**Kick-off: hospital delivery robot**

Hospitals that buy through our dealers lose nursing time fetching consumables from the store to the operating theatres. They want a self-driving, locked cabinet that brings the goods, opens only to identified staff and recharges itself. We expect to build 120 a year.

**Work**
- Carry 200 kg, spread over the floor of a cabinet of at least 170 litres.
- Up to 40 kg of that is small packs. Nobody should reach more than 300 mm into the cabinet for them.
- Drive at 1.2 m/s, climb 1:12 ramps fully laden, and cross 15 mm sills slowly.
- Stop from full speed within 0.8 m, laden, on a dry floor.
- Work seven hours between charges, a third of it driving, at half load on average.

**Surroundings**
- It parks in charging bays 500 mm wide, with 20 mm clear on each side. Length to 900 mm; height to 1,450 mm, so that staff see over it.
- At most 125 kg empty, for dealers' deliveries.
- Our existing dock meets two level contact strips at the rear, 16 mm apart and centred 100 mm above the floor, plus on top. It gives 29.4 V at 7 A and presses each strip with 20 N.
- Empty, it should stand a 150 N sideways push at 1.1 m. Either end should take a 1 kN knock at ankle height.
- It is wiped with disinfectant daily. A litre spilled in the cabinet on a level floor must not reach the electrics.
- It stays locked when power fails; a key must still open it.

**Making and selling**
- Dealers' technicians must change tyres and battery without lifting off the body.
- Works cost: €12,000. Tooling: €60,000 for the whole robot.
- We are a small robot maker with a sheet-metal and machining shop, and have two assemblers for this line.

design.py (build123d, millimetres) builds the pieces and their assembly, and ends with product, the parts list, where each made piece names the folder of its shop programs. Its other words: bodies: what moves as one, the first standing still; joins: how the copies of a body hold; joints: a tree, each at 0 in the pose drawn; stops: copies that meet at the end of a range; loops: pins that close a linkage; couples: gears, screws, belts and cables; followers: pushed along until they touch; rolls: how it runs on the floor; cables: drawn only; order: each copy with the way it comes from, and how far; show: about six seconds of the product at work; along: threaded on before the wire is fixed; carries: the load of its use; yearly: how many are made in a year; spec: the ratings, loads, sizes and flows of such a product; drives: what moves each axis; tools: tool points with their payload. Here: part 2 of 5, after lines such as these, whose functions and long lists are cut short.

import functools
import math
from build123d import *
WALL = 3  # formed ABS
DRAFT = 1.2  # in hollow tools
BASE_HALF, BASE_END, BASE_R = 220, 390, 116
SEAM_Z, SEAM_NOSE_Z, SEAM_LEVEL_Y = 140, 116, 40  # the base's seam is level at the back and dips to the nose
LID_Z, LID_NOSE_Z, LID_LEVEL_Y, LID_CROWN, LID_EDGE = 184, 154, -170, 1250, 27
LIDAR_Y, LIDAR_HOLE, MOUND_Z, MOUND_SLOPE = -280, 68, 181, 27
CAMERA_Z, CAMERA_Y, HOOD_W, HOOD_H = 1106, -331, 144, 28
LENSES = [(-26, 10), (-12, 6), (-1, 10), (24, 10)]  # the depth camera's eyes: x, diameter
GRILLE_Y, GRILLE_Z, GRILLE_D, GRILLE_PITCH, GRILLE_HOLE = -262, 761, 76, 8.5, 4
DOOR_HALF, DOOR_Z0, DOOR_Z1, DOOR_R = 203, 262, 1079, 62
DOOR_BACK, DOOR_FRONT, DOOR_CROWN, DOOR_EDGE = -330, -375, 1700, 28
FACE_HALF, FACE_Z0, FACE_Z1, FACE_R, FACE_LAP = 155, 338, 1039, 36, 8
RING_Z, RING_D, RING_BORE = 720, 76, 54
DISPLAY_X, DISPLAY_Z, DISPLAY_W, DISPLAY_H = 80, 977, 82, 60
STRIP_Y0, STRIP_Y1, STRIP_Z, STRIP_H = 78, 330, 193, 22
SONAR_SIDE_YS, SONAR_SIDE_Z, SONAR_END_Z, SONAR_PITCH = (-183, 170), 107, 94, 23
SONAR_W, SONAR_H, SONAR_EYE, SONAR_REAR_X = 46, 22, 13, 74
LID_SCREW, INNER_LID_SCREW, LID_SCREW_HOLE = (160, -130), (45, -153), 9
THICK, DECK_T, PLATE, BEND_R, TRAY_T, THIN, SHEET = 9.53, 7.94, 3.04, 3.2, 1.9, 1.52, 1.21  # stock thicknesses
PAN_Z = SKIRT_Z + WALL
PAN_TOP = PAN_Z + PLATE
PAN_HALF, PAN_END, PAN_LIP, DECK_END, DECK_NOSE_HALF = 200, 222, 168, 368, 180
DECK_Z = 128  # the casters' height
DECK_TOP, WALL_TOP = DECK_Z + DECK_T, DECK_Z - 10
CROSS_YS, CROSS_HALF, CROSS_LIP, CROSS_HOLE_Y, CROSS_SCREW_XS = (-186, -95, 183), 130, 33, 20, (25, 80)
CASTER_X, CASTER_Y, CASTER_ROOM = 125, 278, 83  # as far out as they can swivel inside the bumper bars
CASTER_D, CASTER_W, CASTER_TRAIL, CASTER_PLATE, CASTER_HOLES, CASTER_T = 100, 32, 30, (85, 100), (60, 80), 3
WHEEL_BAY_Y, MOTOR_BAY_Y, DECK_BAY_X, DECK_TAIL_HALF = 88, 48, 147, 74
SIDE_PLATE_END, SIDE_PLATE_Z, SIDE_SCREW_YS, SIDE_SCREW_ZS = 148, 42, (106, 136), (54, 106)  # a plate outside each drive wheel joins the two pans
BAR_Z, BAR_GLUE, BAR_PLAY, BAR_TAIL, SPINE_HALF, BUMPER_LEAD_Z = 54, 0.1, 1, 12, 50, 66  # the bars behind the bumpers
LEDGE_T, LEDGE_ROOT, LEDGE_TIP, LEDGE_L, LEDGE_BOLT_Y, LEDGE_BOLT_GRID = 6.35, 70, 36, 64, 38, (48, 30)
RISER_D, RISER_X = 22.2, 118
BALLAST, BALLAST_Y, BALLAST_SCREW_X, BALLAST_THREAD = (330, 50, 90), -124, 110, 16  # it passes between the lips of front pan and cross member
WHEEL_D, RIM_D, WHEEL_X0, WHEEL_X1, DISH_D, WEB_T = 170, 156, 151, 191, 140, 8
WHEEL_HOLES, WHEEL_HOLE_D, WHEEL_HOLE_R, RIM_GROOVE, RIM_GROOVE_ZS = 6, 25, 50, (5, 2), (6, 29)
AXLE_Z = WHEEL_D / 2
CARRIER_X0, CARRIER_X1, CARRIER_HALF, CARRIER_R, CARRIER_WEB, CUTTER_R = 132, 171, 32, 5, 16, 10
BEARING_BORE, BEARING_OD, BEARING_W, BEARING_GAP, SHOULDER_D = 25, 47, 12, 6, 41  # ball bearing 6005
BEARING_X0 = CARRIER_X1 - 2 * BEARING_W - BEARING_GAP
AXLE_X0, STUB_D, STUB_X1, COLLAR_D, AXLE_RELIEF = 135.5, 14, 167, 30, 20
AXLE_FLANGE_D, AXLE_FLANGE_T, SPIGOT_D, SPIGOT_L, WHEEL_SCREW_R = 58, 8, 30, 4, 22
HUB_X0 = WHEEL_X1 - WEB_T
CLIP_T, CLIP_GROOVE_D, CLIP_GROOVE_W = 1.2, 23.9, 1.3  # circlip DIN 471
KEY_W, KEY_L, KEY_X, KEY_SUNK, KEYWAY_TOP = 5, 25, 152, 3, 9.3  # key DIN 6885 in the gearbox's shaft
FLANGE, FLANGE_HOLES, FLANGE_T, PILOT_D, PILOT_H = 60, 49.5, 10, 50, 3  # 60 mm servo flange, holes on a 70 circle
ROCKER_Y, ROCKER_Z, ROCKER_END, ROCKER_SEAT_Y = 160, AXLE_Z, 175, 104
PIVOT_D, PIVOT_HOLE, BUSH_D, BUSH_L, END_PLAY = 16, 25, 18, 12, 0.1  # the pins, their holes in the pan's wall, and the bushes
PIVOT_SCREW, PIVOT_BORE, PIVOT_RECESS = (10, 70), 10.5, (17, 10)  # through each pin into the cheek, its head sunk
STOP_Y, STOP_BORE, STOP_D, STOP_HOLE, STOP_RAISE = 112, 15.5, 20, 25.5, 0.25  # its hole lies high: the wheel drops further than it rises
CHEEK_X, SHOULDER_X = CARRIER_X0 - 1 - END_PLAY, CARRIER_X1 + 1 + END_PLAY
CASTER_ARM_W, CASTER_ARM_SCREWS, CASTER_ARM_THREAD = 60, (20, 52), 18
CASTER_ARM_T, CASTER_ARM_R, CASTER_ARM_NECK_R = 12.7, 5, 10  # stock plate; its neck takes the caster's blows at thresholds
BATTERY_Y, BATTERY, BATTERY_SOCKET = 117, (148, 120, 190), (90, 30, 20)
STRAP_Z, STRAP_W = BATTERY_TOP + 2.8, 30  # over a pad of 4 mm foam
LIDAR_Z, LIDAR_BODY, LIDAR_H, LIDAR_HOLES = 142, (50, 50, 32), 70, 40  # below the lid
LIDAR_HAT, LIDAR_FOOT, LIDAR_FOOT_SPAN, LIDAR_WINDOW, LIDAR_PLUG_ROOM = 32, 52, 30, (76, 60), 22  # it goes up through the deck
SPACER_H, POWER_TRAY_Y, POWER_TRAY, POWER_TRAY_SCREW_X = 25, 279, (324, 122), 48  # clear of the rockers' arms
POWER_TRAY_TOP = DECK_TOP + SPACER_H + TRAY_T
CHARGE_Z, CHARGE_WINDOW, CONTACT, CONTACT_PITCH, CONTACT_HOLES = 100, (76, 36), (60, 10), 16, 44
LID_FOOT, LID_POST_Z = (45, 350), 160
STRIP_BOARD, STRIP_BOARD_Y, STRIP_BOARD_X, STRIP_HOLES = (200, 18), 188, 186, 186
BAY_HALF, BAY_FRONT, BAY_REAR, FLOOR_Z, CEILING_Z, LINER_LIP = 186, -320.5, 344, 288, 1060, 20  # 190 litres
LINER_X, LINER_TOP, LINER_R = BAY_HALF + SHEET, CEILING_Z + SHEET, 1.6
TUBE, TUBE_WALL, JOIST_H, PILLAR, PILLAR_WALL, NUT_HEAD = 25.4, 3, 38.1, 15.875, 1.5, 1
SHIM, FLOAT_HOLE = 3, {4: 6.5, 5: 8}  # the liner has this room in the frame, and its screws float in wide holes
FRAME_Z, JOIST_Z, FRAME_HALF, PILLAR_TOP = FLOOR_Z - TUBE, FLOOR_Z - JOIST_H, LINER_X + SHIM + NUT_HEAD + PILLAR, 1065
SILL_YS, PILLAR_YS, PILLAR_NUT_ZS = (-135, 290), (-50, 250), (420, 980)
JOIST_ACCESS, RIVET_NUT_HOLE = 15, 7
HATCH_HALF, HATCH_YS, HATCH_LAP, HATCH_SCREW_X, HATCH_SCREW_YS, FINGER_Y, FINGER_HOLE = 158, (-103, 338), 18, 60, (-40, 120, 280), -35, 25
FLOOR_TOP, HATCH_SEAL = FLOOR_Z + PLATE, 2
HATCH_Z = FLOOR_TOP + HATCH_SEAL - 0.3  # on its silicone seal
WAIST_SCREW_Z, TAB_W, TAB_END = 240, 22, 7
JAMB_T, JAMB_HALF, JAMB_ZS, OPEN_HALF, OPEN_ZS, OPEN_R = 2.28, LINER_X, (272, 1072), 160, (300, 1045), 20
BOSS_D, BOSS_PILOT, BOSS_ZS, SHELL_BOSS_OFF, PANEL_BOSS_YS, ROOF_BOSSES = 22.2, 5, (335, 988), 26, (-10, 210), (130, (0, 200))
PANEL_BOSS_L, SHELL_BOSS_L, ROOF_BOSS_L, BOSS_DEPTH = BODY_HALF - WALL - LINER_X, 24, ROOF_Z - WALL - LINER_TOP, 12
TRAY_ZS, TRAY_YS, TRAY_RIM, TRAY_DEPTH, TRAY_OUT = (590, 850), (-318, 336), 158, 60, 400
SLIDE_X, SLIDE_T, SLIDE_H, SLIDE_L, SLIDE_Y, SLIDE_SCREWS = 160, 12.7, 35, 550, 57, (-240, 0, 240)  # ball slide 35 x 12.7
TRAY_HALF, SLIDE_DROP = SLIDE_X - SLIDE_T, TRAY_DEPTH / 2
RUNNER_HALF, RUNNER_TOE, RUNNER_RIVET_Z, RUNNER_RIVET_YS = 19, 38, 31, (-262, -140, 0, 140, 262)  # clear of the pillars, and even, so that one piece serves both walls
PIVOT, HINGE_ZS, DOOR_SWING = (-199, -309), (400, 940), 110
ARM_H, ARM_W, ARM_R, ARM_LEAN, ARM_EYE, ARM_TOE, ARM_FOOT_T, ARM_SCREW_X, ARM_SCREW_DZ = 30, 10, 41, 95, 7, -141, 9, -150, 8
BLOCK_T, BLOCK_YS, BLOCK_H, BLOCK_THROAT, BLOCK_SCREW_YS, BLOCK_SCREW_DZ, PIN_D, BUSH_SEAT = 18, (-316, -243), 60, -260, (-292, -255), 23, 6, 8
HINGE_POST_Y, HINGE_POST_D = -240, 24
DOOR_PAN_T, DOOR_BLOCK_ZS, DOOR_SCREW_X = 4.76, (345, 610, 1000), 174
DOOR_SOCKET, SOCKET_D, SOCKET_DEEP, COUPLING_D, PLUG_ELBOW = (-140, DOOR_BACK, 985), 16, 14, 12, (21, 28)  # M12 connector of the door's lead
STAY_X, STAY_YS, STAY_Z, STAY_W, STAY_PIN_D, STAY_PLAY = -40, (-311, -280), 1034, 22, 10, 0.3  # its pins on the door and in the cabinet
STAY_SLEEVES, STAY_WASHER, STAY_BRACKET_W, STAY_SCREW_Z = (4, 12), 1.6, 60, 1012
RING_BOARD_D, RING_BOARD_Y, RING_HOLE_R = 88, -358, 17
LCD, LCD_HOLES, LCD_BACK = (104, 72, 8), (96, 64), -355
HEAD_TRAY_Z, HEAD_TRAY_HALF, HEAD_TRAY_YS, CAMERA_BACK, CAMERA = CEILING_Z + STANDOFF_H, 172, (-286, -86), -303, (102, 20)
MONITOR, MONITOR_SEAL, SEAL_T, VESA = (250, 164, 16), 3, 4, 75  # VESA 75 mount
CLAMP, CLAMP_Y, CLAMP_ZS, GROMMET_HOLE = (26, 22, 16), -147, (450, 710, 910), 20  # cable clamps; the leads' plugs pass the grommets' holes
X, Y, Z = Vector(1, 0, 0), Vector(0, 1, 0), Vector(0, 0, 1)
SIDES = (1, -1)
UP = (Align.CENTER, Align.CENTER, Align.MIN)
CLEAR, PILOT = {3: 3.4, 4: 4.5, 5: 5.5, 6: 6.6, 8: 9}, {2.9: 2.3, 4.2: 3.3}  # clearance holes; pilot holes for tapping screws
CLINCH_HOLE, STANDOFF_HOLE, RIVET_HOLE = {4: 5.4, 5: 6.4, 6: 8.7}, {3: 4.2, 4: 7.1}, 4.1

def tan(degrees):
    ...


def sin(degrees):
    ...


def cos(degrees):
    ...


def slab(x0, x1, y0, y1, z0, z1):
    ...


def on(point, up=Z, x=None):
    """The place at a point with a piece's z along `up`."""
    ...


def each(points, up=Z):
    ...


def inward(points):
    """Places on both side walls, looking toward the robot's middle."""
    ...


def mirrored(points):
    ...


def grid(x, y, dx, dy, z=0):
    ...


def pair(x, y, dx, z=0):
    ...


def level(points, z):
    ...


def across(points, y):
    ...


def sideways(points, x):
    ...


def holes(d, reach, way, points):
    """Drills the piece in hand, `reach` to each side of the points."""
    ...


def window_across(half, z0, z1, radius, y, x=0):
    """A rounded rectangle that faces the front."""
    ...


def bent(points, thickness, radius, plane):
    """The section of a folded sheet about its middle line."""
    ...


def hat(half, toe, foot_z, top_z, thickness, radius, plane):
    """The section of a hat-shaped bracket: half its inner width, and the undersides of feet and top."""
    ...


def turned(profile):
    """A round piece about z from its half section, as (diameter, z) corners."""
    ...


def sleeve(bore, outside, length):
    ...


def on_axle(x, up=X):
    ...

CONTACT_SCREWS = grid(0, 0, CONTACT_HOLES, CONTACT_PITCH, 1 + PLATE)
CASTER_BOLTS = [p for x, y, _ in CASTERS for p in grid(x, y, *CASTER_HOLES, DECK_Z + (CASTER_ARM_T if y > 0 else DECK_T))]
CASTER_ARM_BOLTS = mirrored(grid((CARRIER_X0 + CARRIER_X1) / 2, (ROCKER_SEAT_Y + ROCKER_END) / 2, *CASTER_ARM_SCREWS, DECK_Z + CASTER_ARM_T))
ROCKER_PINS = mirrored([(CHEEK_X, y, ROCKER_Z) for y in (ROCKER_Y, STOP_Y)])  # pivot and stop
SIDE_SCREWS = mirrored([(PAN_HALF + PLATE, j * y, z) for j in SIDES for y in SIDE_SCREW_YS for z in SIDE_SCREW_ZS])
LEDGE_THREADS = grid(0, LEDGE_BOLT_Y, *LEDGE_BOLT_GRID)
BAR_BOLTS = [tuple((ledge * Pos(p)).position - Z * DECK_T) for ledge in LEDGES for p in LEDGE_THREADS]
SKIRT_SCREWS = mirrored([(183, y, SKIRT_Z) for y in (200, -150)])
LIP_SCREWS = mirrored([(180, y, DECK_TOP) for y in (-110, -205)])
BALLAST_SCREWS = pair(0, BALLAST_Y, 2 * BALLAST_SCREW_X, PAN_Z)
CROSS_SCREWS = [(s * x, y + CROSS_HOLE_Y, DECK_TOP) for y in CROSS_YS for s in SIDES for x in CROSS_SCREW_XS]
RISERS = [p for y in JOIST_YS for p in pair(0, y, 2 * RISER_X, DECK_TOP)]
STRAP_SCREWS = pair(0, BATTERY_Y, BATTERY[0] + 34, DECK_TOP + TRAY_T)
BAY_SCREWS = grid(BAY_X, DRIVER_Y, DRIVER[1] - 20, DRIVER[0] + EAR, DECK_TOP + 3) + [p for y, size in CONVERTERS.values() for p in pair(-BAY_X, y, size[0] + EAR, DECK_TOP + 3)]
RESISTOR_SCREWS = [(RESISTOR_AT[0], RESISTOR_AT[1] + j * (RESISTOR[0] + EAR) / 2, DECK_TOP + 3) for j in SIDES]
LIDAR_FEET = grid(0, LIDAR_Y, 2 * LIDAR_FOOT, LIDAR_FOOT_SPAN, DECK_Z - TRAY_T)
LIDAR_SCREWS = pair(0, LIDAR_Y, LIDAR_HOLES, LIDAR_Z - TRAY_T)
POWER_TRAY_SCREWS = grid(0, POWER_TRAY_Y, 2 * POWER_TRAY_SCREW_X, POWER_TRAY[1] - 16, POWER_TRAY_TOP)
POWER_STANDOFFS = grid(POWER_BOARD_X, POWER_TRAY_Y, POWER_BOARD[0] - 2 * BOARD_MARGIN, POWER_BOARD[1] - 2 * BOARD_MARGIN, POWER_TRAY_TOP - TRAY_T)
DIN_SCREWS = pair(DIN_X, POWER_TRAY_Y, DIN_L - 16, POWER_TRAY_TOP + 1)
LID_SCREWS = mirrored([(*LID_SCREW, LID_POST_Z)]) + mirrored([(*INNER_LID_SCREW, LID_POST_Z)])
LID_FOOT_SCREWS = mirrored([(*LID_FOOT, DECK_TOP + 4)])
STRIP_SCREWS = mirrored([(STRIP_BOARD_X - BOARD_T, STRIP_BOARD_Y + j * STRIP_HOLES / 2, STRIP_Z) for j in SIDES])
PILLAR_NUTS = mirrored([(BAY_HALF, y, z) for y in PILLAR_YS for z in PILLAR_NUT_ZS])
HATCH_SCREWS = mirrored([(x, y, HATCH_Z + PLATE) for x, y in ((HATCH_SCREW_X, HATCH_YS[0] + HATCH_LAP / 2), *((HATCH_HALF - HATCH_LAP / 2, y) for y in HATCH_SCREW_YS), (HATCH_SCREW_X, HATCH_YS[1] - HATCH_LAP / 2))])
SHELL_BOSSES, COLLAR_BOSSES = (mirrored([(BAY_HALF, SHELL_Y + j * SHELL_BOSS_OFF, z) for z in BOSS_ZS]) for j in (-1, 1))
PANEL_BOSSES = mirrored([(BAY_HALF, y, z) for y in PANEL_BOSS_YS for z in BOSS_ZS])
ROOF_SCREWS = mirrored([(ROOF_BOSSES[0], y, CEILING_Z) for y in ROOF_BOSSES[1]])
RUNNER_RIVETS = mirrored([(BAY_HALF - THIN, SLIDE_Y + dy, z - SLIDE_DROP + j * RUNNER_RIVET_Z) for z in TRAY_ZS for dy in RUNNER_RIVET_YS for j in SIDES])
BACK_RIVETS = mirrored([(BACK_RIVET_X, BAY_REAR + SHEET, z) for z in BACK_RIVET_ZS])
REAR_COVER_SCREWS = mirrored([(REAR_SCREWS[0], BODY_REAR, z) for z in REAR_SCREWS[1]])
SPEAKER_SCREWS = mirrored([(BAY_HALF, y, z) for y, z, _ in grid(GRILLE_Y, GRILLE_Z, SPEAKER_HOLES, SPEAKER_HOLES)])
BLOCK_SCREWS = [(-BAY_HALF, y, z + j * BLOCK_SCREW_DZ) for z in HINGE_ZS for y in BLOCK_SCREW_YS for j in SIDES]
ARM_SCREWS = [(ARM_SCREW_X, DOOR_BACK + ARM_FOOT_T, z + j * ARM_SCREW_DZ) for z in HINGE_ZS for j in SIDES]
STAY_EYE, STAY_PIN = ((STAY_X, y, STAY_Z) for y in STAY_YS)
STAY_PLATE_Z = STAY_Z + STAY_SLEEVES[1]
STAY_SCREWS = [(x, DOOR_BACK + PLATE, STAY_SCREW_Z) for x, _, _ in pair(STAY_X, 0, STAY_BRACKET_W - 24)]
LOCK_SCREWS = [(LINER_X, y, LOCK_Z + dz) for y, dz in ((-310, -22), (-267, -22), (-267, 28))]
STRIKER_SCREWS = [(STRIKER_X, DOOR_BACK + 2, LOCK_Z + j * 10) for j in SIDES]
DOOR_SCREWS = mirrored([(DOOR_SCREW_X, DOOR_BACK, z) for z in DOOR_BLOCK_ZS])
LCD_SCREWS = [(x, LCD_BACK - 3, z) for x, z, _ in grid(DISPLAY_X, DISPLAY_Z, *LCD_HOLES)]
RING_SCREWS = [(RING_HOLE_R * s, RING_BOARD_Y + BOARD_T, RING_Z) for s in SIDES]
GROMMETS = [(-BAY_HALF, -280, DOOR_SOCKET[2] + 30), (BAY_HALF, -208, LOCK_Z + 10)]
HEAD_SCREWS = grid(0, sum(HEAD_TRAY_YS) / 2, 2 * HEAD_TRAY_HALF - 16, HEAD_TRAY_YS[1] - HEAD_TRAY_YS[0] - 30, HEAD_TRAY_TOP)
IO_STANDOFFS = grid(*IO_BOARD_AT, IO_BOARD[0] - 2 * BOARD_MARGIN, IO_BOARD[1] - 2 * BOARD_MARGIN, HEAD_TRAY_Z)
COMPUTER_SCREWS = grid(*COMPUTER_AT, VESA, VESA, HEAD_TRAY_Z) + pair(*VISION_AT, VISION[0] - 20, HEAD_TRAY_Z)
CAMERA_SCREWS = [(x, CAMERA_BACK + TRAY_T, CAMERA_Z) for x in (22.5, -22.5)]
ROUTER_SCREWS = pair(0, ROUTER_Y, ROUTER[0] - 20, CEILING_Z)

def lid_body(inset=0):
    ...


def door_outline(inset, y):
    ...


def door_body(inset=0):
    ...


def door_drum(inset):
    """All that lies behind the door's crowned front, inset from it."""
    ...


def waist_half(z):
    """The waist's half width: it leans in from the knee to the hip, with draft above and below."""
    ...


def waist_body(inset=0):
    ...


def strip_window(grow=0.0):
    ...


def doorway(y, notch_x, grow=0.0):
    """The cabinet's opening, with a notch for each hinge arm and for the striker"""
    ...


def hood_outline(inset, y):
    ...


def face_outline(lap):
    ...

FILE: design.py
def display_window(inset=0.0):
    return window_across(DISPLAY_W / 2 - inset, DISPLAY_Z - DISPLAY_H / 2 + inset, DISPLAY_Z + DISPLAY_H / 2 - inset, 9 - inset, LCD_BACK, DISPLAY_X)


def make_door_face():
    with BuildPart() as face:
        extrude(face_outline(FACE_LAP), amount=60)
        add(door_drum(WALL), mode=Mode.INTERSECT)
        add(door_drum(2 * WALL), mode=Mode.SUBTRACT)
        extrude(display_window(), amount=30, mode=Mode.SUBTRACT)
        holes(RING_D, 20, Y, [(0, DOOR_FRONT, RING_Z)])
    return face.part


def make_ring_diffuser():
    with BuildPart() as diffuser:
        with Locations(on((0, DOOR_FRONT + 2 * WALL + 2.5, RING_Z), -Y)):
            Cylinder(RING_BOARD_D / 2, 10, align=UP)  # flange
        add(door_drum(2 * WALL), mode=Mode.INTERSECT)
        with Locations(on((0, DOOR_FRONT + 2 * WALL + 1, RING_Z), -Y)):
            Cylinder(RING_D / 2 - 0.3, WALL + 1, align=UP)
        holes(RING_BORE + 0.5, WALL + 0.2, Y, [(0, DOOR_FRONT + WALL, RING_Z)])
        with Locations(*each(across(RING_SCREWS, RING_BOARD_Y), -Y)):  # posts for the board
            Cylinder(3.5, RING_BOARD_Y - DOOR_FRONT - 2 * WALL - 2, align=UP)
        holes(PILOT[2.9], 8.5, Y, across(RING_SCREWS, RING_BOARD_Y))
    return diffuser.part


def make_ring_centre():
    with BuildPart() as centre:
        Cylinder(RING_BORE / 2, WALL, align=UP)
    return centre.part


def make_camera_hood():
    with BuildPart() as hood:
        extrude(hood_outline(0.1, CAMERA_Y), amount=22, dir=Y)
        fillet(hood.faces().sort_by(Axis.Y)[0].edges(), 3)
        extrude(hood_outline(2.5, CAMERA_Y + 2.5), amount=22, dir=Y, mode=Mode.SUBTRACT)
        for x, d in LENSES:
            holes(d, 4, Y, [(x, CAMERA_Y, CAMERA_Z)])
    return hood.part


def make_left_lens():
    post_x = waist_half(STRIP_Z) - WALL - 1
    with BuildPart() as lens:
        extrude(strip_window(4), amount=45, dir=-X)  # flange
        add(waist_body(WALL), mode=Mode.INTERSECT)
        extrude(strip_window(-0.3), amount=45, dir=-X)
        add(waist_body(), mode=Mode.INTERSECT)
        add(waist_body(WALL + 2), mode=Mode.SUBTRACT)
        with Locations(*inward(sideways(STRIP_SCREWS[:2], post_x))):  # posts for the board
            Cylinder(3.5, post_x - STRIP_BOARD_X, align=UP)
        holes(PILOT[2.9], 9, X, sideways(STRIP_SCREWS[:2], STRIP_BOARD_X))
    return lens.part


def make_right_lens():
    with BuildPart() as lens:
        add(mirror(make_left_lens(), Plane.YZ, mode=Mode.PRIVATE))
    return lens.part


def make_sonar_bezel():
    with BuildPart() as bezel:
        with BuildSketch(Plane.XY.offset(-WALL)):
            SlotOverall(SONAR_W + 8, SONAR_H + 8)  # flange
        extrude(amount=-2)
        with BuildSketch(Plane.XY.offset(-WALL)):
            SlotOverall(SONAR_W - 0.6, SONAR_H - 0.6)
        extrude(amount=1.2)
        holes(SONAR_EYE + 0.4, 6, Z, pair(0, 0, SONAR_PITCH))
    return bezel.part


def make_contact_block():
    """Carries the two charging contacts through the skirt's back"""
    with BuildPart() as block:
        with BuildSketch(Plane.XY.offset(-WALL)):
            RectangleRounded(CHARGE_WINDOW[0] + 10, CHARGE_WINDOW[1] + 10, 8)
        extrude(amount=-2.5)
        with BuildSketch(Plane.XY.offset(-WALL)):
            RectangleRounded(CHARGE_WINDOW[0] - 0.6, CHARGE_WINDOW[1] - 0.6, 5.7)
        extrude(amount=WALL + 1)
        holes(CLEAR[3], 12, Z, CONTACT_SCREWS)
    return block.part


def make_charge_contact():
    with BuildPart() as contact:
        with BuildSketch():
            SlotOverall(*CONTACT)
        extrude(amount=-PLATE)
        with Locations(*pair(0, 0, CONTACT_HOLES)):
            CounterSinkHole(CLEAR[3] / 2, 3.4, counter_sink_angle=90)
    return contact.part


def boss(length):
    """Bonded inside a cover, in a jig; a screw from the cargo bay draws its brass insert to the liner"""
    return turned([(0, BOSS_DEPTH + 0.18 * BOSS_PILOT), (BOSS_PILOT, BOSS_DEPTH), (BOSS_PILOT, 0), (BOSS_D - 2, 0), (BOSS_D, 1), (BOSS_D, length), (0, length)])


def make_panel_boss():
    return boss(PANEL_BOSS_L)


def make_shell_boss():
    return boss(SHELL_BOSS_L)


def make_roof_boss():
    return boss(ROOF_BOSS_L)


def lid_post(spot):
    """Bonded under the lid, round its screw"""
    with BuildPart() as post:
        with Locations((*spot, DECK_TOP)):
            Cylinder(9, LID_Z, align=UP)
        add(lid_body(WALL), mode=Mode.INTERSECT)
        holes(CLEAR[4], 100, Z, [(*spot, LID_POST_Z)])
        with Locations((*spot, LID_POST_Z)):
            Cylinder(4.5, 30, align=UP, mode=Mode.SUBTRACT)
    return post.part


def make_lid_post():
    return lid_post(LID_SCREW)


def make_left_lid_post():
    return lid_post(INNER_LID_SCREW)


def make_right_lid_post():
    return lid_post((-INNER_LID_SCREW[0], INNER_LID_SCREW[1]))


def make_lid_foot():
    """Bonded to the lid's back wall"""
    with BuildPart() as foot:
        add(slab(-9, 9, LID_FOOT[1] - 8, LID_FOOT[1] + 8, DECK_TOP, SEAM_Z + 14))
        add(slab(-9, 9, LID_FOOT[1], BASE_END, SEAM_Z + 2, SEAM_Z + 14))
        add(lid_body(WALL), mode=Mode.INTERSECT)
        holes(CLEAR[4], 10, Z, [(0, LID_FOOT[1], DECK_TOP)])
        with Locations((0, *LID_FOOT_SCREWS[0][1:])):
            Cylinder(4.5, 60, align=UP, mode=Mode.SUBTRACT)
    return foot.part


def make_door_block():
    """Bonded into the door frame's edge"""
    z = DOOR_BLOCK_ZS[1]
    with BuildPart() as block:
        add(slab(FACE_HALF + FACE_LAP + 3, DOOR_HALF, DOOR_FRONT, DOOR_BACK - DOOR_PAN_T, z - 10, z + 10))
        add(door_body(WALL), mode=Mode.INTERSECT)
        holes(PILOT[2.9], 17, Y, [(DOOR_SCREW_X, DOOR_BACK, z)])
    return block.part


# ================================================================ chassis
def trough(rim, y0, y1):
    """What both pans share: a floor that is cut back for the casters, and two walls that end in the rim's points."""
    side = [*rim, (PAN_HALF - PLATE / 2, PAN_Z + PLATE / 2)]
    with BuildPart() as pan:
        extrude(bent(side + [(-x, z) for x, z in side[::-1]], PLATE, BEND_R, Plane.XZ.offset(-y1)), amount=y1 - y0)
        with BuildSketch(Plane.XY.offset(PAN_Z)):
            with Locations((0, CASTER_Y), (0, -CASTER_Y)):
                SlotCenterToCenter(2 * CASTER_X, 2 * CASTER_ROOM)
        extrude(amount=PLATE, mode=Mode.SUBTRACT)
        holes(CLINCH_HOLE[4], 8, Z, SKIRT_SCREWS)
        holes(CLINCH_HOLE[6], 8, X, SIDE_SCREWS)
    return pan.part


def make_pan():
    """Behind the drive wheels. Its floor is open under the rockers, which go in from below."""
    slot = SHOULDER_X + 3
    with BuildPart() as pan:
        add(trough([(PAN_HALF - PLATE / 2, WALL_TOP)], MOTOR_BAY_Y, PAN_END))
        with BuildSketch(Plane.XY.offset(PAN_Z)) as bay:
            Polygon((CHEEK_X, 0), (PAN_HALF, 0), (PAN_HALF, WHEEL_BAY_Y), (slot, WHEEL_BAY_Y), (slot, ROCKER_END + 5), (CHEEK_X, ROCKER_END + 5), align=None)
            fillet(bay.vertices().group_by(Axis.Y)[-1], 3)
            mirror(about=Plane.YZ)
        extrude(amount=WALL_TOP, mode=Mode.SUBTRACT)
        holes(PIVOT_HOLE, 5, X, sideways(ROCKER_PINS, PAN_HALF))
    return pan.part


def make_front_pan():
    """Ahead of the drive wheels; its lips carry the deck."""
    top = DECK_Z - PLATE / 2
    with BuildPart() as pan:
        add(trough([(PAN_LIP, top), (PAN_HALF - PLATE / 2, top)], -PAN_END, -WHEEL_BAY_Y))
        holes(CLINCH_HOLE[6], 12, Z, LIP_SCREWS)
        holes(CLEAR[8], PLATE + 1, Z, BALLAST_SCREWS)
    return pan.part


def make_ballast_bar():
    """Stands on the front pan's floor, and keeps the empty robot upright at a push from the side."""
    with BuildPart() as bar:
        Box(*BALLAST, align=UP)
        with Locations(*pair(0, 0, 2 * BALLAST_SCREW_X)):
            add(turned([*tapped_end(8, BALLAST_THREAD)[:4], (8, 0), (0, 0)]), mode=Mode.SUBTRACT)
    return bar.part


def make_side_plate():
    """Joins the pans' walls outside a drive wheel, and comes off for a new tyre."""
    with BuildPart() as plate:
        with BuildSketch(Plane.YZ):
            with Locations((0, SIDE_PLATE_Z)):
                RectangleRounded(2 * SIDE_PLATE_END, WALL_TOP - SIDE_PLATE_Z, 6, align=(Align.CENTER, Align.MIN))
        extrude(amount=PLATE / 2, both=True)
        holes(CLEAR[6], PLATE, X, sideways(SIDE_SCREWS[:8], 0))
    return plate.part


def make_bumper_bar():
    """Fills the skirt's end behind a bumper, round the casters. Its spine is bolted under a ledge; at a knock on a corner its tail bears on the pan's wall."""
    grow, shoulder, tail = -WALL - BAR_GLUE - (SEAM_Z - BAR_Z) * tan(DRAFT), PAN_END + BAR_PLAY, PAN_HALF + BAR_PLAY
    side = [(SPINE_HALF, CASTER_Y - CASTER_ROOM + 2 * BAR_PLAY), (SPINE_HALF, shoulder), (tail, shoulder), (tail, shoulder - BAR_TAIL), (BASE_HALF, shoulder - BAR_TAIL), (BASE_HALF, BASE_END)]
    with BuildPart() as bar:
        with BuildSketch(Plane.XY.offset(BAR_Z)) as outline:
            RectangleRounded(2 * (BASE_HALF + grow), 2 * (BASE_END + grow), BASE_R + grow)
            Polygon(*side, *[(-x, y) for x, y in side[::-1]], align=None, mode=Mode.INTERSECT)
            with Locations(*pair(0, CASTER_Y, 2 * CASTER_X)):
                Circle(CASTER_ROOM, mode=Mode.SUBTRACT)
            fillet([v for v in outline.vertices() if v.Y < CASTER_Y - CASTER_ROOM / 2], 2)
        extrude(amount=DECK_T)
        holes(CLEAR[8], DECK_T, Z, BAR_BOLTS[:4])
    return bar.part


def make_bumper_ledge():
    """Welded to an outer cross member along y = 0."""
    with BuildPart() as ledge:
        with BuildSketch() as outline:
            Polygon((-LEDGE_ROOT, 0), (LEDGE_ROOT, 0), (LEDGE_TIP, LEDGE_L), (-LEDGE_TIP, LEDGE_L), align=None)
            fillet(outline.vertices().group_by(Axis.Y)[-1], 8)
        extrude(amount=LEDGE_T)
        holes(8, LEDGE_T, Z, LEDGE_THREADS)
    return ledge.part


def make_cross_member():
    """y = 0 is the front of its web."""
    half, web, top = PAN_HALF - PLATE - 0.2, PLATE / 2, DECK_Z - PLATE / 2
    with BuildPart() as member:
        extrude(bent([(web, PAN_TOP), (web, top), (CROSS_LIP, top)], PLATE, BEND_R, Plane.YZ), amount=CROSS_HALF, both=True)
        with BuildSketch(Plane.XZ) as ends:
            with Locations((0, PAN_TOP)):
                Rectangle(2 * half, WALL_TOP - PAN_TOP, align=(Align.CENTER, Align.MIN))
            chamfer(ends.vertices().group_by(Axis.Y)[0], 5)
        extrude(amount=-PLATE)
        holes(CLEAR[8], 5, Z, pair(0, CROSS_HOLE_Y, 2 * RISER_X, DECK_Z))
        holes(CLINCH_HOLE[6], 5, Z, mirrored([(x, CROSS_HOLE_Y, DECK_Z) for x in CROSS_SCREW_XS]))
    return member.part


def make_cheek():
    """Stands between the pan's floor and the deck, and holds the inner ends of a rocker's pivot and stop."""
    with BuildPart() as cheek:
        add(slab(0, THICK, MOTOR_BAY_Y, CROSS_YS[2], PAN_TOP, DECK_Z))
        add(slab(0, THICK, CROSS_YS[2] - 6, CROSS_YS[2], DECK_Z - 6, DECK_Z), mode=Mode.SUBTRACT)  # clear of the cross member's bend
        holes(PIVOT_SCREW[0], THICK, X, sideways(ROCKER_PINS[:2], THICK / 2))
    return cheek.part


DECK_THREADS = [(4, LIDAR_FEET + POWER_TRAY_SCREWS + LID_SCREWS + LID_FOOT_SCREWS + BAY_SCREWS + RESISTOR_SCREWS), (5, STRAP_SCREWS)]

def make_deck():
    bay, tail = WHEEL_BAY_Y + 3, CROSS_YS[2] + CROSS_LIP
    side = [(DECK_NOSE_HALF, -DECK_END), (DECK_NOSE_HALF, -PAN_END), (PAN_HALF, -PAN_END), (PAN_HALF, -bay), (DECK_BAY_X, -bay), (DECK_BAY_X, bay),
            (CROSS_HALF, bay), (CROSS_HALF, tail), (DECK_TAIL_HALF, tail), (DECK_TAIL_HALF, DECK_END)]
    with BuildPart() as deck:
        with BuildSketch(Plane.XY.offset(DECK_Z)) as outline:
            Polygon(*side, *[(-x, y) for x, y in side[::-1]], align=None)
            fillet([v for v in outline.vertices() if v.Y > -DECK_END + 1], 5)
            fillet(outline.vertices().group_by(Axis.Y)[0], 66)
            with Locations((0, -MOTOR_BAY_Y)):  # motors and battery
                RectangleRounded(BATTERY[0] + 4, MOTOR_BAY_Y + BATTERY_Y + BATTERY[1] / 2 + 2, 5, align=(Align.CENTER, Align.MIN), mode=Mode.SUBTRACT)
            with Locations((0, LIDAR_Y + LIDAR_PLUG_ROOM / 2)):
                RectangleRounded(LIDAR_WINDOW[0], LIDAR_WINDOW[1] + LIDAR_PLUG_ROOM, 5, mode=Mode.SUBTRACT)
        extrude(amount=DECK_T)
        holes(CLEAR[8], 10, Z, [p for p in CASTER_BOLTS if p[1] < 0] + RISERS)
        holes(CLEAR[6], 10, Z, LIP_SCREWS + CROSS_SCREWS)
        for d, spots in DECK_THREADS:
            holes(d, 10, Z, level(spots, DECK_Z))
    return deck.part


def make_battery_tray():
    half = BATTERY[1] / 2 + 1.5 + TRAY_T / 2
    with BuildPart() as tray:
        extrude(bent([(-half, 22), (-half, TRAY_T / 2), (half, TRAY_T / 2), (half, 22)], TRAY_T, 2, Plane.YZ), amount=BATTERY[0] / 2 - 10, both=True)
    return tray.part


def make_battery_strap():
    with BuildPart() as strap:
        extrude(hat(BATTERY[0] / 2 + 2, BATTERY[0] / 2 + 27, DECK_TOP, STRAP_Z, TRAY_T, 2, Plane.XZ.offset(-BATTERY_Y)), amount=STRAP_W / 2, both=True)
        holes(CLEAR[5], 4, Z, STRAP_SCREWS)
    return strap.part


def make_battery_pad():
    with BuildPart() as pad:
        with BuildSketch():
            RectangleRounded(BATTERY[0] - 20, STRAP_W - 2, 3)
        extrude(amount=SEAL_T)
    return pad.part


def make_lidar_bracket():
    """A hat under the deck's window: the lidar is aimed, and taken out, from below."""
    with BuildPart() as bracket:
        extrude(hat(LIDAR_HAT, LIDAR_FOOT + 8, DECK_Z - TRAY_T, LIDAR_Z - TRAY_T, TRAY_T, 2, Plane.XZ.offset(-LIDAR_Y)), amount=LIDAR_BODY[1] / 2, both=True)
        holes(CLEAR[4], 4, Z, LIDAR_FEET)
        holes(CLEAR[3], 4, Z, LIDAR_SCREWS)
    return bracket.part


def make_power_tray():
    with BuildPart() as tray:
        with BuildSketch(Plane.XY.offset(POWER_TRAY_TOP)):
            with Locations((0, POWER_TRAY_Y)):
                RectangleRounded(*POWER_TRAY, 8)
        extrude(amount=-TRAY_T)
        holes(CLEAR[4], 4, Z, POWER_TRAY_SCREWS)
        holes(STANDOFF_HOLE[3], 4, Z, POWER_STANDOFFS)
        holes(CLINCH_HOLE[4], 4, Z, DIN_SCREWS)
    return tray.part


def tapped_end(thread, depth):
    """A blind thread from its floor to its countersunk mouth; the drill goes on past the thread."""
    core = {6: 5, 8: 6.8}[thread]
    return [(0, depth + DRILL_PAST + 0.18 * core), (core, depth + DRILL_PAST), (core, depth), (thread, depth), (thread, 0.3), (thread + 0.6, 0)]


def rod_profile(d, length, thread, depth):
    """A rod with chamfered ends, each tapped."""
    end = [*tapped_end(thread, depth), (d - 2, 0), (d, 1)]
    return end + [(u, length - z) for u, z in end[::-1]]


RISER_L, RISER_THREAD, DRILL_PAST = JOIST_Z - DECK_TOP, 21, 5


def make_riser():
    return turned(rod_profile(RISER_D, RISER_L, 8, RISER_THREAD))


# ================================================================ drive module
FLANGE_SCREWS = grid(0, 0, FLANGE_HOLES, FLANGE_HOLES)
GEAR_FLANGE_HOLES = [(CARRIER_X0, y, AXLE_Z + z) for y, z, _ in FLANGE_SCREWS]
PILOT_X, STOP_HOLE_AT = CARRIER_X0 + PILOT_H + 1, (CARRIER_X0, STOP_Y, ROCKER_Z + STOP_RAISE)


def carrier_outline():
    """The bearing boss, a web past the wheel's rim, and the block for pivot, stop and caster arm."""
    low, high = AXLE_Z - CARRIER_HALF, AXLE_Z + CARRIER_HALF
    knee = (ROCKER_SEAT_Y - 17, high)
    with BuildSketch(Plane.YZ.offset(CARRIER_X0)) as outline:
        Polygon((-CARRIER_HALF, low), (ROCKER_END, low), (ROCKER_END, DECK_Z), (ROCKER_SEAT_Y, DECK_Z), knee, (-CARRIER_HALF, high), align=None)
        fillet(outline.vertices().sort_by_distance((*knee, 0))[0], CUTTER_R)
        fillet([v for v in outline.vertices() if v.X < 0 or v.Y < AXLE_Z], CARRIER_R)
    return outline.sketch


def make_left_carrier():
    with BuildPart() as carrier:
        extrude(carrier_outline(), amount=CARRIER_X1 - CARRIER_X0, dir=X)
        add(slab(CARRIER_X0 + CARRIER_WEB, CARRIER_X1, CARRIER_HALF, WHEEL_BAY_Y + 1, 0, DECK_Z), mode=Mode.SUBTRACT)
        bore = [(0, CARRIER_X0), (PILOT_D + 1, CARRIER_X0), (PILOT_D, CARRIER_X0 + 0.5), (PILOT_D, PILOT_X), (BEARING_OD, PILOT_X),
                (BEARING_OD, CARRIER_X1 - 0.5), (BEARING_OD + 1, CARRIER_X1), (0, CARRIER_X1)]
        add(turned(bore).moved(on_axle(0)), mode=Mode.SUBTRACT)
        holes(CLEAR[5], 50, X, GEAR_FLANGE_HOLES)
        holes(BUSH_D, 50, X, ROCKER_PINS[:1])
        holes(STOP_HOLE, 50, X, [STOP_HOLE_AT])
        chamfer([e for e in carrier.edges().filter_by(GeomType.CIRCLE) if abs(e.radius - BUSH_D / 2) < 0.01], 0.5)
        with Locations(*each(level(CASTER_ARM_BOLTS[:4], DECK_Z), -Z)):
            add(turned([*tapped_end(8, CASTER_ARM_THREAD)[:4], (8, 0), (0, 0)]), mode=Mode.SUBTRACT)
    return carrier.part


def make_right_carrier():
    with BuildPart() as carrier:
        add(mirror(make_left_carrier(), Plane.YZ, mode=Mode.PRIVATE))
    return carrier.part


def make_caster_arm():
    """The rocker's rear half, as on the left; turned over, it serves the right."""
    (x0, x1), (y0, y1) = ((c - size / 2, c + size / 2) for c, size in zip((CASTER_X, CASTER_Y), CASTER_PLATE))
    root, outer = ROCKER_SEAT_Y + 2, CARRIER_X0 + CASTER_ARM_W
    with BuildPart() as arm:
        with BuildSketch() as outline:
            Polygon((CARRIER_X0, root), (outer, root), (outer, ROCKER_END + 15), (x1, y0 + 12), (x1, y1), (x0, y1), (x0, y0), (CARRIER_X0, y0), align=None)
            neck, *corners = outline.vertices().sort_by_distance((CARRIER_X0, y0, 0))
            fillet(corners, CASTER_ARM_R)
            fillet(outline.vertices().sort_by_distance(neck)[0], CASTER_ARM_NECK_R)
        extrude(amount=CASTER_ARM_T / 2, both=True)
        holes(CLEAR[8], CASTER_ARM_T, Z, level(CASTER_BOLTS[:4] + CASTER_ARM_BOLTS[:4], 0))
    return arm.part


def rocker_pin_profile():
    """The outside from the cheek on: the ground journal, a shoulder that sets the rocker's end play, and the end that lies in the pan's wall."""
    journal, end, shoulder, length = PIVOT_D - 0.03, PIVOT_HOLE - 0.1, SHOULDER_X - CHEEK_X, PAN_HALF - CHEEK_X
    return [(journal - 1, 0), (journal, 0.5), (journal, shoulder), (end, shoulder), (end, length - 0.5), (end - 1, length)]


def make_rocker_pin():
    """Flush with the pan's wall, so that the skirt's sonars pass it."""
    outside, (recess, deep) = rocker_pin_profile(), PIVOT_RECESS
    length = outside[-1][1]
    return turned([*outside, (recess, length), (recess, length - deep), (PIVOT_BORE, length - deep), (PIVOT_BORE, 0)])


def make_hair_guard():
    """Holds the bearings in, and runs close round the axle's collar."""
    with BuildPart() as guard:
        with BuildSketch():
            RectangleRounded(2 * CARRIER_HALF, 2 * CARRIER_HALF, 7)
        extrude(amount=PLATE)
        holes(COLLAR_D + 4, 5, Z, [(0, 0, 0)])
        holes(CLEAR[5], 5, Z, FLANGE_SCREWS)
    return guard.part


WHEEL_SCREWS = [(WHEEL_SCREW_R * cos(a), WHEEL_SCREW_R * sin(a), 0) for a in range(0, 360, 90)]
AXLE_X1, AXLE_FLANGE_X = HUB_X0 + SPIGOT_L, HUB_X0 - AXLE_FLANGE_T


def axle_profile():
    """The outside, as (diameter, distance from the robot's middle): bearing seat k6, collar, wheel flange and spigot."""
    seat, spigot = BEARING_BORE + 0.01, SPIGOT_D - 0.04
    return [(seat - 1, AXLE_X0), (seat, AXLE_X0 + 0.5), (seat, CARRIER_X1), (COLLAR_D, CARRIER_X1), (COLLAR_D, AXLE_FLANGE_X), (AXLE_FLANGE_D, AXLE_FLANGE_X),
            (AXLE_FLANGE_D, HUB_X0), (spigot, HUB_X0), (spigot, AXLE_X1 - 0.8), (spigot - 1.6, AXLE_X1)]


def make_axle():
    """Hollow, with a keyway for the gearbox's shaft; its own bearings take the wheel's load."""
    bore = [(AXLE_RELIEF, AXLE_X1), (AXLE_RELIEF, STUB_X1 + 1), (STUB_D, STUB_X1 + 1), (STUB_D, AXLE_X0 + 0.5), (STUB_D + 1, AXLE_X0)]
    with BuildPart() as axle:
        add(turned([(d, x - AXLE_X0) for d, x in axle_profile() + bore]))
        add(sleeve(CLIP_GROOVE_D, COLLAR_D, CLIP_GROOVE_W).moved(Pos(Z=BEARING_X0 - CLIP_GROOVE_W - AXLE_X0)), mode=Mode.SUBTRACT)
        add(slab(0, KEYWAY_TOP, -KEY_W / 2, KEY_W / 2, 0, STUB_X1 + 1 - AXLE_X0), mode=Mode.SUBTRACT)
        holes(6, AXLE_FLANGE_T / 2, Z, level(WHEEL_SCREWS, HUB_X0 - AXLE_FLANGE_T / 2 - AXLE_X0))
    return axle.part


INNER_SPACER, OUTER_SPACER = (BEARING_BORE + 0.2, 31), (SHOULDER_D, BEARING_OD - 0.2)


def make_inner_spacer():
    return sleeve(*INNER_SPACER, BEARING_GAP)


def make_outer_spacer():
    return sleeve(*OUTER_SPACER, BEARING_GAP)


WHEEL_W = WHEEL_X1 - WHEEL_X0
HUB_HOLES = [(WHEEL_HOLE_R * cos(a), WHEEL_HOLE_R * sin(a), 0) for a in range(30, 390, 360 // WHEEL_HOLES)]


def hub_dish():
    """The hub's inside from its open face to its outer one, as (diameter, depth)."""
    web = WHEEL_W - WEB_T
    return [(DISH_D + 2, 0), (DISH_D, 1), (DISH_D, web - 3), (DISH_D - 6, web), (SPIGOT_D + 1.6, web), (SPIGOT_D, web + 0.8), (SPIGOT_D, WHEEL_W)]


def rim_ribs():
    return [sleeve(RIM_D - 2 * RIM_GROOVE[1], RIM_D, RIM_GROOVE[0]).moved(Pos(Z=z)) for z in RIM_GROOVE_ZS]


def make_wheel_hub():
    """Dished over the bearings. The tyre keys into two grooves and the knurl between them."""
    with BuildPart() as hub:
        add(turned([*hub_dish(), (RIM_D, WHEEL_W), (RIM_D, 0)]))
        add(rim_ribs(), mode=Mode.SUBTRACT)
        holes(WHEEL_HOLE_D, WHEEL_W, Z, HUB_HOLES)
        holes(CLEAR[6], WHEEL_W, Z, WHEEL_SCREWS)
    return hub.part


def make_tyre():
    with BuildPart() as tyre:
        with BuildSketch(Plane.XZ) as section:
            tread, shoulder = WHEEL_D / 2, WHEEL_D / 2 - WHEEL_W / 2 * tan(1)
            Polygon((RIM_D / 2, 0), (shoulder, 0), (tread, WHEEL_W / 2), (shoulder, WHEEL_W), (RIM_D / 2, WHEEL_W), align=None)
            fillet([v for v in section.vertices() if abs(v.X - shoulder) < 0.01], 5)
        revolve(axis=Axis.Z)
        add(rim_ribs())
    return tyre.part


# ================================================================ frame
def box_tube(width, height, wall, length):
    """Tube along x, from its middle."""
    with BuildPart() as tube:
        with BuildSketch(Plane.YZ):
            RectangleRounded(width, height, 1.5 * wall)
            RectangleRounded(width - 2 * wall, height - 2 * wall, wall / 2, mode=Mode.SUBTRACT)
        extrude(amount=length / 2, both=True)
    return tube.part


SILL_L, JOIST_L, PILLAR_L, HEADER_L = SILL_YS[1] - SILL_YS[0], 2 * (FRAME_HALF - TUBE), PILLAR_TOP - FLOOR_Z, 2 * FRAME_HALF
PILLAR_HOLES = [z - (FLOOR_Z + PILLAR_TOP) / 2 for z in PILLAR_NUT_ZS]


def make_sill():
    return box_tube(TUBE, TUBE, TUBE_WALL, SILL_L)


def make_joist():
    with BuildPart() as joist:
        add(box_tube(TUBE, JOIST_H, TUBE_WALL, JOIST_L))
        holes(CLEAR[8], 4, Z, pair(0, 0, 2 * RISER_X, -JOIST_H / 2))
        holes(JOIST_ACCESS, 4, Z, pair(0, 0, 2 * RISER_X, JOIST_H / 2))  # way in for the risers' bolts
    return joist.part


def make_pillar():
    with BuildPart() as pillar:
        add(box_tube(PILLAR, PILLAR, PILLAR_WALL, PILLAR_L))
        holes(RIVET_NUT_HOLE, 4, Z, [(x, 0, PILLAR / 2) for x in PILLAR_HOLES])
    return pillar.part


def make_header():
    return box_tube(PILLAR, PILLAR, PILLAR_WALL, HEADER_L)


def make_waist_tab():
    with BuildPart() as tab:
        with BuildSketch() as outline:
            with Locations((0, -TAB_END)):
                Rectangle(TAB_W, FRAME_Z - WAIST_SCREW_Z + TAB_END, align=(Align.CENTER, Align.MIN))
            fillet(outline.vertices().group_by(Axis.Y)[0], 4)
        extrude(amount=-PLATE)
        holes(CLINCH_HOLE[4], 5, Z, [(0, 0, 0)])
    return tab.part


# ================================================================ cabinet
def arm_notch_x():
    """The end of the jamb's notch: it clears the hinge arm for two degrees past the stay's stop."""
    lean = DOOR_SWING + 2 - ARM_LEAN
    run = (PIVOT[1] - BAY_FRONT - ARM_W / 2 * cos(lean)) / sin(lean)
    return PIVOT[0] + run * cos(lean) - ARM_W / 2 * sin(lean)


def make_jamb():
    with BuildPart() as jamb:
        extrude(window_across(JAMB_HALF, *JAMB_ZS, 14, BAY_FRONT), amount=JAMB_T)
        extrude(doorway(BAY_FRONT, arm_notch_x()), amount=JAMB_T, mode=Mode.SUBTRACT)
    return jamb.part


def liner_pan(z, lip, thickness, radius):
    """Floor or ceiling: its long edges turn toward the side walls."""
    x, mid = LINER_X - thickness / 2, z + thickness / 2
    with BuildPart() as pan:
        extrude(bent([(x, lip), (x, mid), (-x, mid), (-x, lip)], thickness, radius, Plane.XZ.offset(-BAY_REAR)), amount=BAY_REAR - BAY_FRONT)
    return pan.part


def hatch_outline(inset, z):
    with BuildSketch(Plane.XY.offset(z)) as outline:
        with Locations((0, sum(HATCH_YS) / 2)):
            RectangleRounded(2 * (HATCH_HALF - inset), HATCH_YS[1] - HATCH_YS[0] - 2 * inset, HATCH_LAP + 6 - inset)
    return outline.sketch


def make_liner_floor():
    """With jamb and upstand welded on it is a tub, which keeps a spill off the electrics below."""
    with BuildPart() as floor:
        add(liner_pan(FLOOR_Z, FLOOR_Z + LINER_LIP, PLATE, BEND_R))
        extrude(hatch_outline(HATCH_LAP, FLOOR_Z), amount=PLATE, mode=Mode.SUBTRACT)
        with Locations(*level(HATCH_SCREWS, FLOOR_TOP)):  # the rivet nuts lie flush
            CounterSinkHole(3, 3.5, PLATE, counter_sink_angle=90)
    return floor.part


def make_floor_upstand():
    with BuildPart() as upstand:
        with BuildSketch(Plane.XZ.offset(-BAY_REAR)) as strip:
            with Locations((0, FLOOR_TOP)):
                Rectangle(2 * (LINER_X - PLATE), LINER_LIP - PLATE, align=(Align.CENTER, Align.MIN))
            fillet(strip.vertices().group_by(Axis.Y)[0], BEND_R)
        extrude(amount=PLATE)
    return upstand.part


def make_hatch_seal():
    with BuildPart() as seal:
        extrude(hatch_outline(0, FLOOR_TOP), amount=HATCH_SEAL)
        extrude(hatch_outline(HATCH_LAP, FLOOR_TOP), amount=HATCH_SEAL, mode=Mode.SUBTRACT)
        holes(5, HATCH_SEAL, Z, level(HATCH_SCREWS, FLOOR_TOP))
    return seal.part


def make_floor_hatch():
    """Over battery, switchgear, driver, converters and the four bolts that hold the body on the base."""
    with BuildPart() as hatch:
        extrude(hatch_outline(0, HATCH_Z), amount=PLATE)
        holes(FINGER_HOLE, PLATE, Z, [(0, FINGER_Y, HATCH_Z)])
        with Locations(*HATCH_SCREWS):
            CounterSinkHole(CLEAR[4] / 2, 4.5, counter_sink_angle=90)
    return hatch.part


def make_liner_ceiling():
    with BuildPart() as ceiling:
        add(liner_pan(CEILING_Z, CEILING_Z - LINER_LIP, SHEET, LINER_R))
        holes(FLOAT_HOLE[4], 3, Z, ROOF_SCREWS)
        holes(CLEAR[4], 3, Z, ROUTER_SCREWS)
        holes(STANDOFF_HOLE[4], 3, Z, level(HEAD_SCREWS, CEILING_Z))
    return ceiling.part


def liner_wall(side):
    x, y = side * (BAY_HALF + SHEET / 2), BAY_REAR - SHEET / 2
    with BuildPart() as wall:
        section = bent([(x, BAY_FRONT), (x, y), (side * (BAY_HALF - LINER_LIP), y)], SHEET, LINER_R, Plane.XY.offset(FLOOR_Z + LINER_LIP))
        extrude(section, amount=CEILING_Z - FLOOR_Z - 2 * LINER_LIP, dir=Z)
        holes(FLOAT_HOLE[4], 3, X, SHELL_BOSSES + COLLAR_BOSSES + PANEL_BOSSES)
        holes(FLOAT_HOLE[5], 3, X, PILLAR_NUTS)
        holes(CLEAR[4], 3, X, SPEAKER_SCREWS)
        holes(CLINCH_HOLE[4], 3, X, LOCK_SCREWS)
        holes(CLEAR[5], 3, X, BLOCK_SCREWS)
        holes(RIVET_HOLE, 5, X, RUNNER_RIVETS)
        holes(RIVET_HOLE, 4, Y, BACK_RIVETS)
        holes(GROMMET_HOLE, 3, X, GROMMETS)
        with BuildSketch(Plane.YZ.offset(-BAY_HALF)):  # the hinge arms pass through the right wall
            with Locations(*[(BAY_FRONT, z) for z in HINGE_ZS]):
                RectangleRounded(2 * (BLOCK_THROAT + 5 - BAY_FRONT), ARM_H + 4, 4)
        extrude(amount=3, both=True, mode=Mode.SUBTRACT)
    return wall.part


def make_left_liner_wall():
    return liner_wall(1)


def make_right_liner_wall():
    return liner_wall(-1)


def make_liner_back():
    with BuildPart() as back:
        extrude(window_across(LINER_X, FLOOR_Z, LINER_TOP, 3, BAY_REAR + SHEET), amount=SHEET)
        holes(RIVET_HOLE, 3, Y, BACK_RIVETS)
        holes(STANDOFF_HOLE[4], 3, Y, across(REAR_COVER_SCREWS, BAY_REAR))
    return back.part


def make_runner():
    """A hat section on the wall at z = 0; it holds a slide inside the doorway's width."""
    with BuildPart() as runner:
        extrude(hat(RUNNER_HALF, RUNNER_TOE, 0, BAY_HALF - SLIDE_X - THIN, THIN, LINER_R, Plane.YZ), amount=SLIDE_L / 2, both=True)
        holes(RIVET_HOLE, 4, Z, [(x, j * RUNNER_RIVET_Z, 0) for x in RUNNER_RIVET_YS for j in SIDES])
        holes(CLEAR[4], 4, Z, [(x, 0, BAY_HALF - SLIDE_X) for x in SLIDE_SCREWS])
    return runner.part


def make_tray():
    """z = 0 is the underside of its rims."""
    half, floor, end = TRAY_HALF - THIN / 2, THIN / 2 - TRAY_DEPTH, (TRAY_YS[1] - TRAY_YS[0]) / 2
    side = [(TRAY_RIM, THIN / 2), (half, THIN / 2), (half, floor)]
    with BuildPart() as tray:
        extrude(bent(side + [(-x, z) for x, z in side[::-1]], THIN, LINER_R, Plane.XZ), amount=end - 4, both=True)
        extrude(bent([(THIN / 2 - end, -4), (THIN / 2 - end, floor), (end - THIN / 2, floor), (end - THIN / 2, -4)], THIN, LINER_R, Plane.YZ), amount=TRAY_HALF - 4, both=True)
        with BuildSketch(Plane.XZ):  # hand holes
            with Locations((0, -26)):
                SlotOverall(100, 24)
        extrude(amount=end + 1, both=True, mode=Mode.SUBTRACT)
        holes(CLEAR[4], 3, X, mirrored([(TRAY_HALF, SLIDE_Y + dy - sum(TRAY_YS) / 2, -SLIDE_DROP) for dy in SLIDE_SCREWS]))
    return tray.part


# ================================================================ door fittings
def arm_outline():
    """A goose neck about the hinge pin: eye, spoke, bow and the foot that the door is screwed to."""
    back, toe = DOOR_BACK - PIVOT[1], ARM_TOE - PIVOT[0]
    with BuildSketch() as arm:
        Circle(ARM_R)
        Circle(ARM_R - ARM_W, mode=Mode.SUBTRACT)
        with Locations(Rot(Z=ARM_LEAN)):
            Rectangle(2 * ARM_R - ARM_W, ARM_W, align=(Align.MIN, Align.CENTER))
        Circle(ARM_R, mode=Mode.INTERSECT)
        with Locations(Rot(Z=ARM_LEAN) * Pos(0, ARM_W / 2)):
            Rectangle(200, 100, align=(Align.CENTER, Align.MIN), mode=Mode.SUBTRACT)
        Circle(ARM_EYE)
        with Locations((ARM_R - ARM_W, back)):
            Rectangle(toe - ARM_R + ARM_W, ARM_FOOT_T, align=(Align.MIN, Align.MIN))
        with Locations((0, back)):
            Rectangle(200, 100, align=(Align.CENTER, Align.MAX), mode=Mode.SUBTRACT)
        for corner in ((2, 31), (39, back + ARM_FOOT_T), (5, 5), (-5, 5)):  # the cutter's radius in each inside corner
            fillet(arm.vertices().sort_by_distance((*corner, 0))[0], 3.3)
    return arm.sketch


def make_hinge_arm():
    with BuildPart() as arm:
        extrude(arm_outline(), amount=ARM_H / 2, both=True)
        holes(BUSH_SEAT, ARM_H, Z, [(0, 0, 0)])
        holes(CLEAR[5], ARM_FOOT_T, Y, [(ARM_SCREW_X - PIVOT[0], DOOR_BACK - PIVOT[1] + 2, j * ARM_SCREW_DZ) for j in SIDES])
    return arm.part


BLOCK_FACE = -LINER_X - PIVOT[0]
BLOCK_THREADS = [(BLOCK_FACE, y - PIVOT[1], j * BLOCK_SCREW_DZ) for y in BLOCK_SCREW_YS for j in SIDES]


def block_outline():
    y0, y1, throat = (y - PIVOT[1] for y in (*BLOCK_YS, BLOCK_THROAT))
    with BuildSketch(Plane.YZ.offset(BLOCK_FACE)) as block:
        with Locations(((y0 + y1) / 2, 0)):
            RectangleRounded(y1 - y0, BLOCK_H, 2)
        with Locations((throat - 50, 0)):
            RectangleRounded(100, ARM_H + 2.2, 6, mode=Mode.SUBTRACT)
    return block.sketch


def make_hinge_block():
    with BuildPart() as block:
        extrude(block_outline(), amount=-BLOCK_T)
        with Locations((0, 0, BLOCK_H / 2)):
            CounterSinkHole(PIN_D / 2, PIN_D / 2 + 0.5, counter_sink_angle=90)
        holes(5, BLOCK_T + 1, X, BLOCK_THREADS)
    return block.part


def make_hinge_post():
    """An angle welded inside the right wall: it takes the hinges' pull when the door is pushed against its stay."""
    x, y, foot = PLATE / 2 - BAY_HALF, HINGE_POST_Y - PLATE / 2, FLOOR_Z + LINER_LIP
    with BuildPart() as post:
        extrude(bent([(x, BAY_FRONT), (x, y), (HINGE_POST_D - BAY_HALF, y)], PLATE, BEND_R, Plane.XY.offset(foot)), amount=STAY_PLATE_Z - foot, dir=Z)
        holes(CLEAR[5], 4, X, BLOCK_SCREWS)
        holes(10, 4, X, [p for p in SPEAKER_SCREWS if p[0] < 0 and p[1] < GRILLE_Y])  # round the screws' heads
        holes(GROMMET_HOLE + 8, 4, X, GROMMETS[:1])  # clear of the grommet
        with BuildSketch(Plane.YZ.offset(-BAY_HALF)):
            with Locations(*[(BAY_FRONT, z) for z in HINGE_ZS]):
                RectangleRounded(2 * (PIVOT[1] + ARM_R + 4 - BAY_FRONT), ARM_H + 4, 4)
        extrude(amount=4, both=True, mode=Mode.SUBTRACT)
    return post.part


def make_stay():
    """A slotted link: with the door wide open, the slot's end lies against the cabinet's pin."""
    eye, pin, pivot = Vector(STAY_EYE), Vector(STAY_PIN), Vector(*PIVOT)
    reach = (pivot + (eye - pivot).rotate(Axis.Z, -DOOR_SWING) - pin).length - STAY_PLAY / 2
    shut = (pin - eye).length - 6
    with BuildPart() as stay:
        with BuildSketch():
            SlotCenterPoint((0, reach / 2), (0, 0), STAY_W)
            SlotCenterPoint((0, (shut + reach) / 2), (0, shut), STAY_PIN_D + STAY_PLAY, mode=Mode.SUBTRACT)
            Circle((STAY_PIN_D + STAY_PLAY) / 2, mode=Mode.SUBTRACT)
        extrude(amount=PLATE)
    return stay.part


def make_stay_bracket():
    back, top = DOOR_BACK + PLATE / 2, STAY_Z - PLATE / 2
    with BuildPart() as bracket:
        extrude(bent([(back, STAY_SCREW_Z - 10), (back, top), (STAY_YS[0] + 12, top)], PLATE, BEND_R, Plane.YZ.offset(STAY_X)), amount=STAY_BRACKET_W / 2, both=True)
        holes(CLINCH_HOLE[6], 5, Z, [STAY_EYE])
        holes(CLEAR[5], 5, Y, STAY_SCREWS)
    return bracket.part


def make_stay_plate():
    """Welded to jamb, ceiling and hinge post; it carries the stay's pin."""
    x, y = STAY_X + 24, STAY_YS[1] + 20
    with BuildPart() as plate:
        with BuildSketch(Plane.XY.offset(STAY_PLATE_Z)) as outline:
            Polygon((-BAY_HALF, BAY_FRONT), (x, BAY_FRONT), (x, y), (-BAY_HALF, HINGE_POST_Y + 6), align=None)
            fillet(outline.vertices().sort_by_distance((x, y, 0))[0], 12)
        extrude(amount=PLATE)
        holes(CLINCH_HOLE[6], 5, Z, level([STAY_PIN], STAY_PLATE_Z))
    return plate.part

def make_door_pan():
    """A plate stiff enough to carry hinges, stay and striker by itself."""
    with BuildPart() as pan:
        extrude(door_outline(WALL + 0.8, DOOR_BACK), amount=DOOR_PAN_T)
        holes(CLEAR[3], DOOR_PAN_T, Y, DOOR_SCREWS)
        holes(CLINCH_HOLE[4], DOOR_PAN_T, Y, across(STRIKER_SCREWS, DOOR_BACK))
        holes(CLINCH_HOLE[5], DOOR_PAN_T, Y, across(ARM_SCREWS + STAY_SCREWS, DOOR_BACK))
        holes(STANDOFF_HOLE[3], DOOR_PAN_T, Y, across(LCD_SCREWS, DOOR_BACK))
        holes(SOCKET_D + 0.2, DOOR_PAN_T, Y, [DOOR_SOCKET])
    return pan.part


# ================================================================ head
def make_head_tray():
    y0, y1 = HEAD_TRAY_YS
    mid = HEAD_TRAY_Z + TRAY_T / 2
    with BuildPart() as tray:
        with BuildSketch(Plane.XY.offset(HEAD_TRAY_Z)):
            with Locations((0, (y0 + y1) / 2)):
                RectangleRounded(2 * HEAD_TRAY_HALF, y1 - y0, 8)
        extrude(amount=TRAY_T)
        flange = CAMERA_BACK + TRAY_T / 2  # for the camera
        extrude(bent([(y0 + 5, mid), (flange, mid), (flange, CAMERA_Z + 9)], TRAY_T, 2, Plane.YZ), amount=CAMERA[0] / 2, both=True)
        holes(CLEAR[4], 3, Z, HEAD_SCREWS + COMPUTER_SCREWS)
        holes(STANDOFF_HOLE[3], 3, Z, IO_STANDOFFS)
        holes(CLEAR[3], 3, Y, CAMERA_SCREWS)
    return tray.part
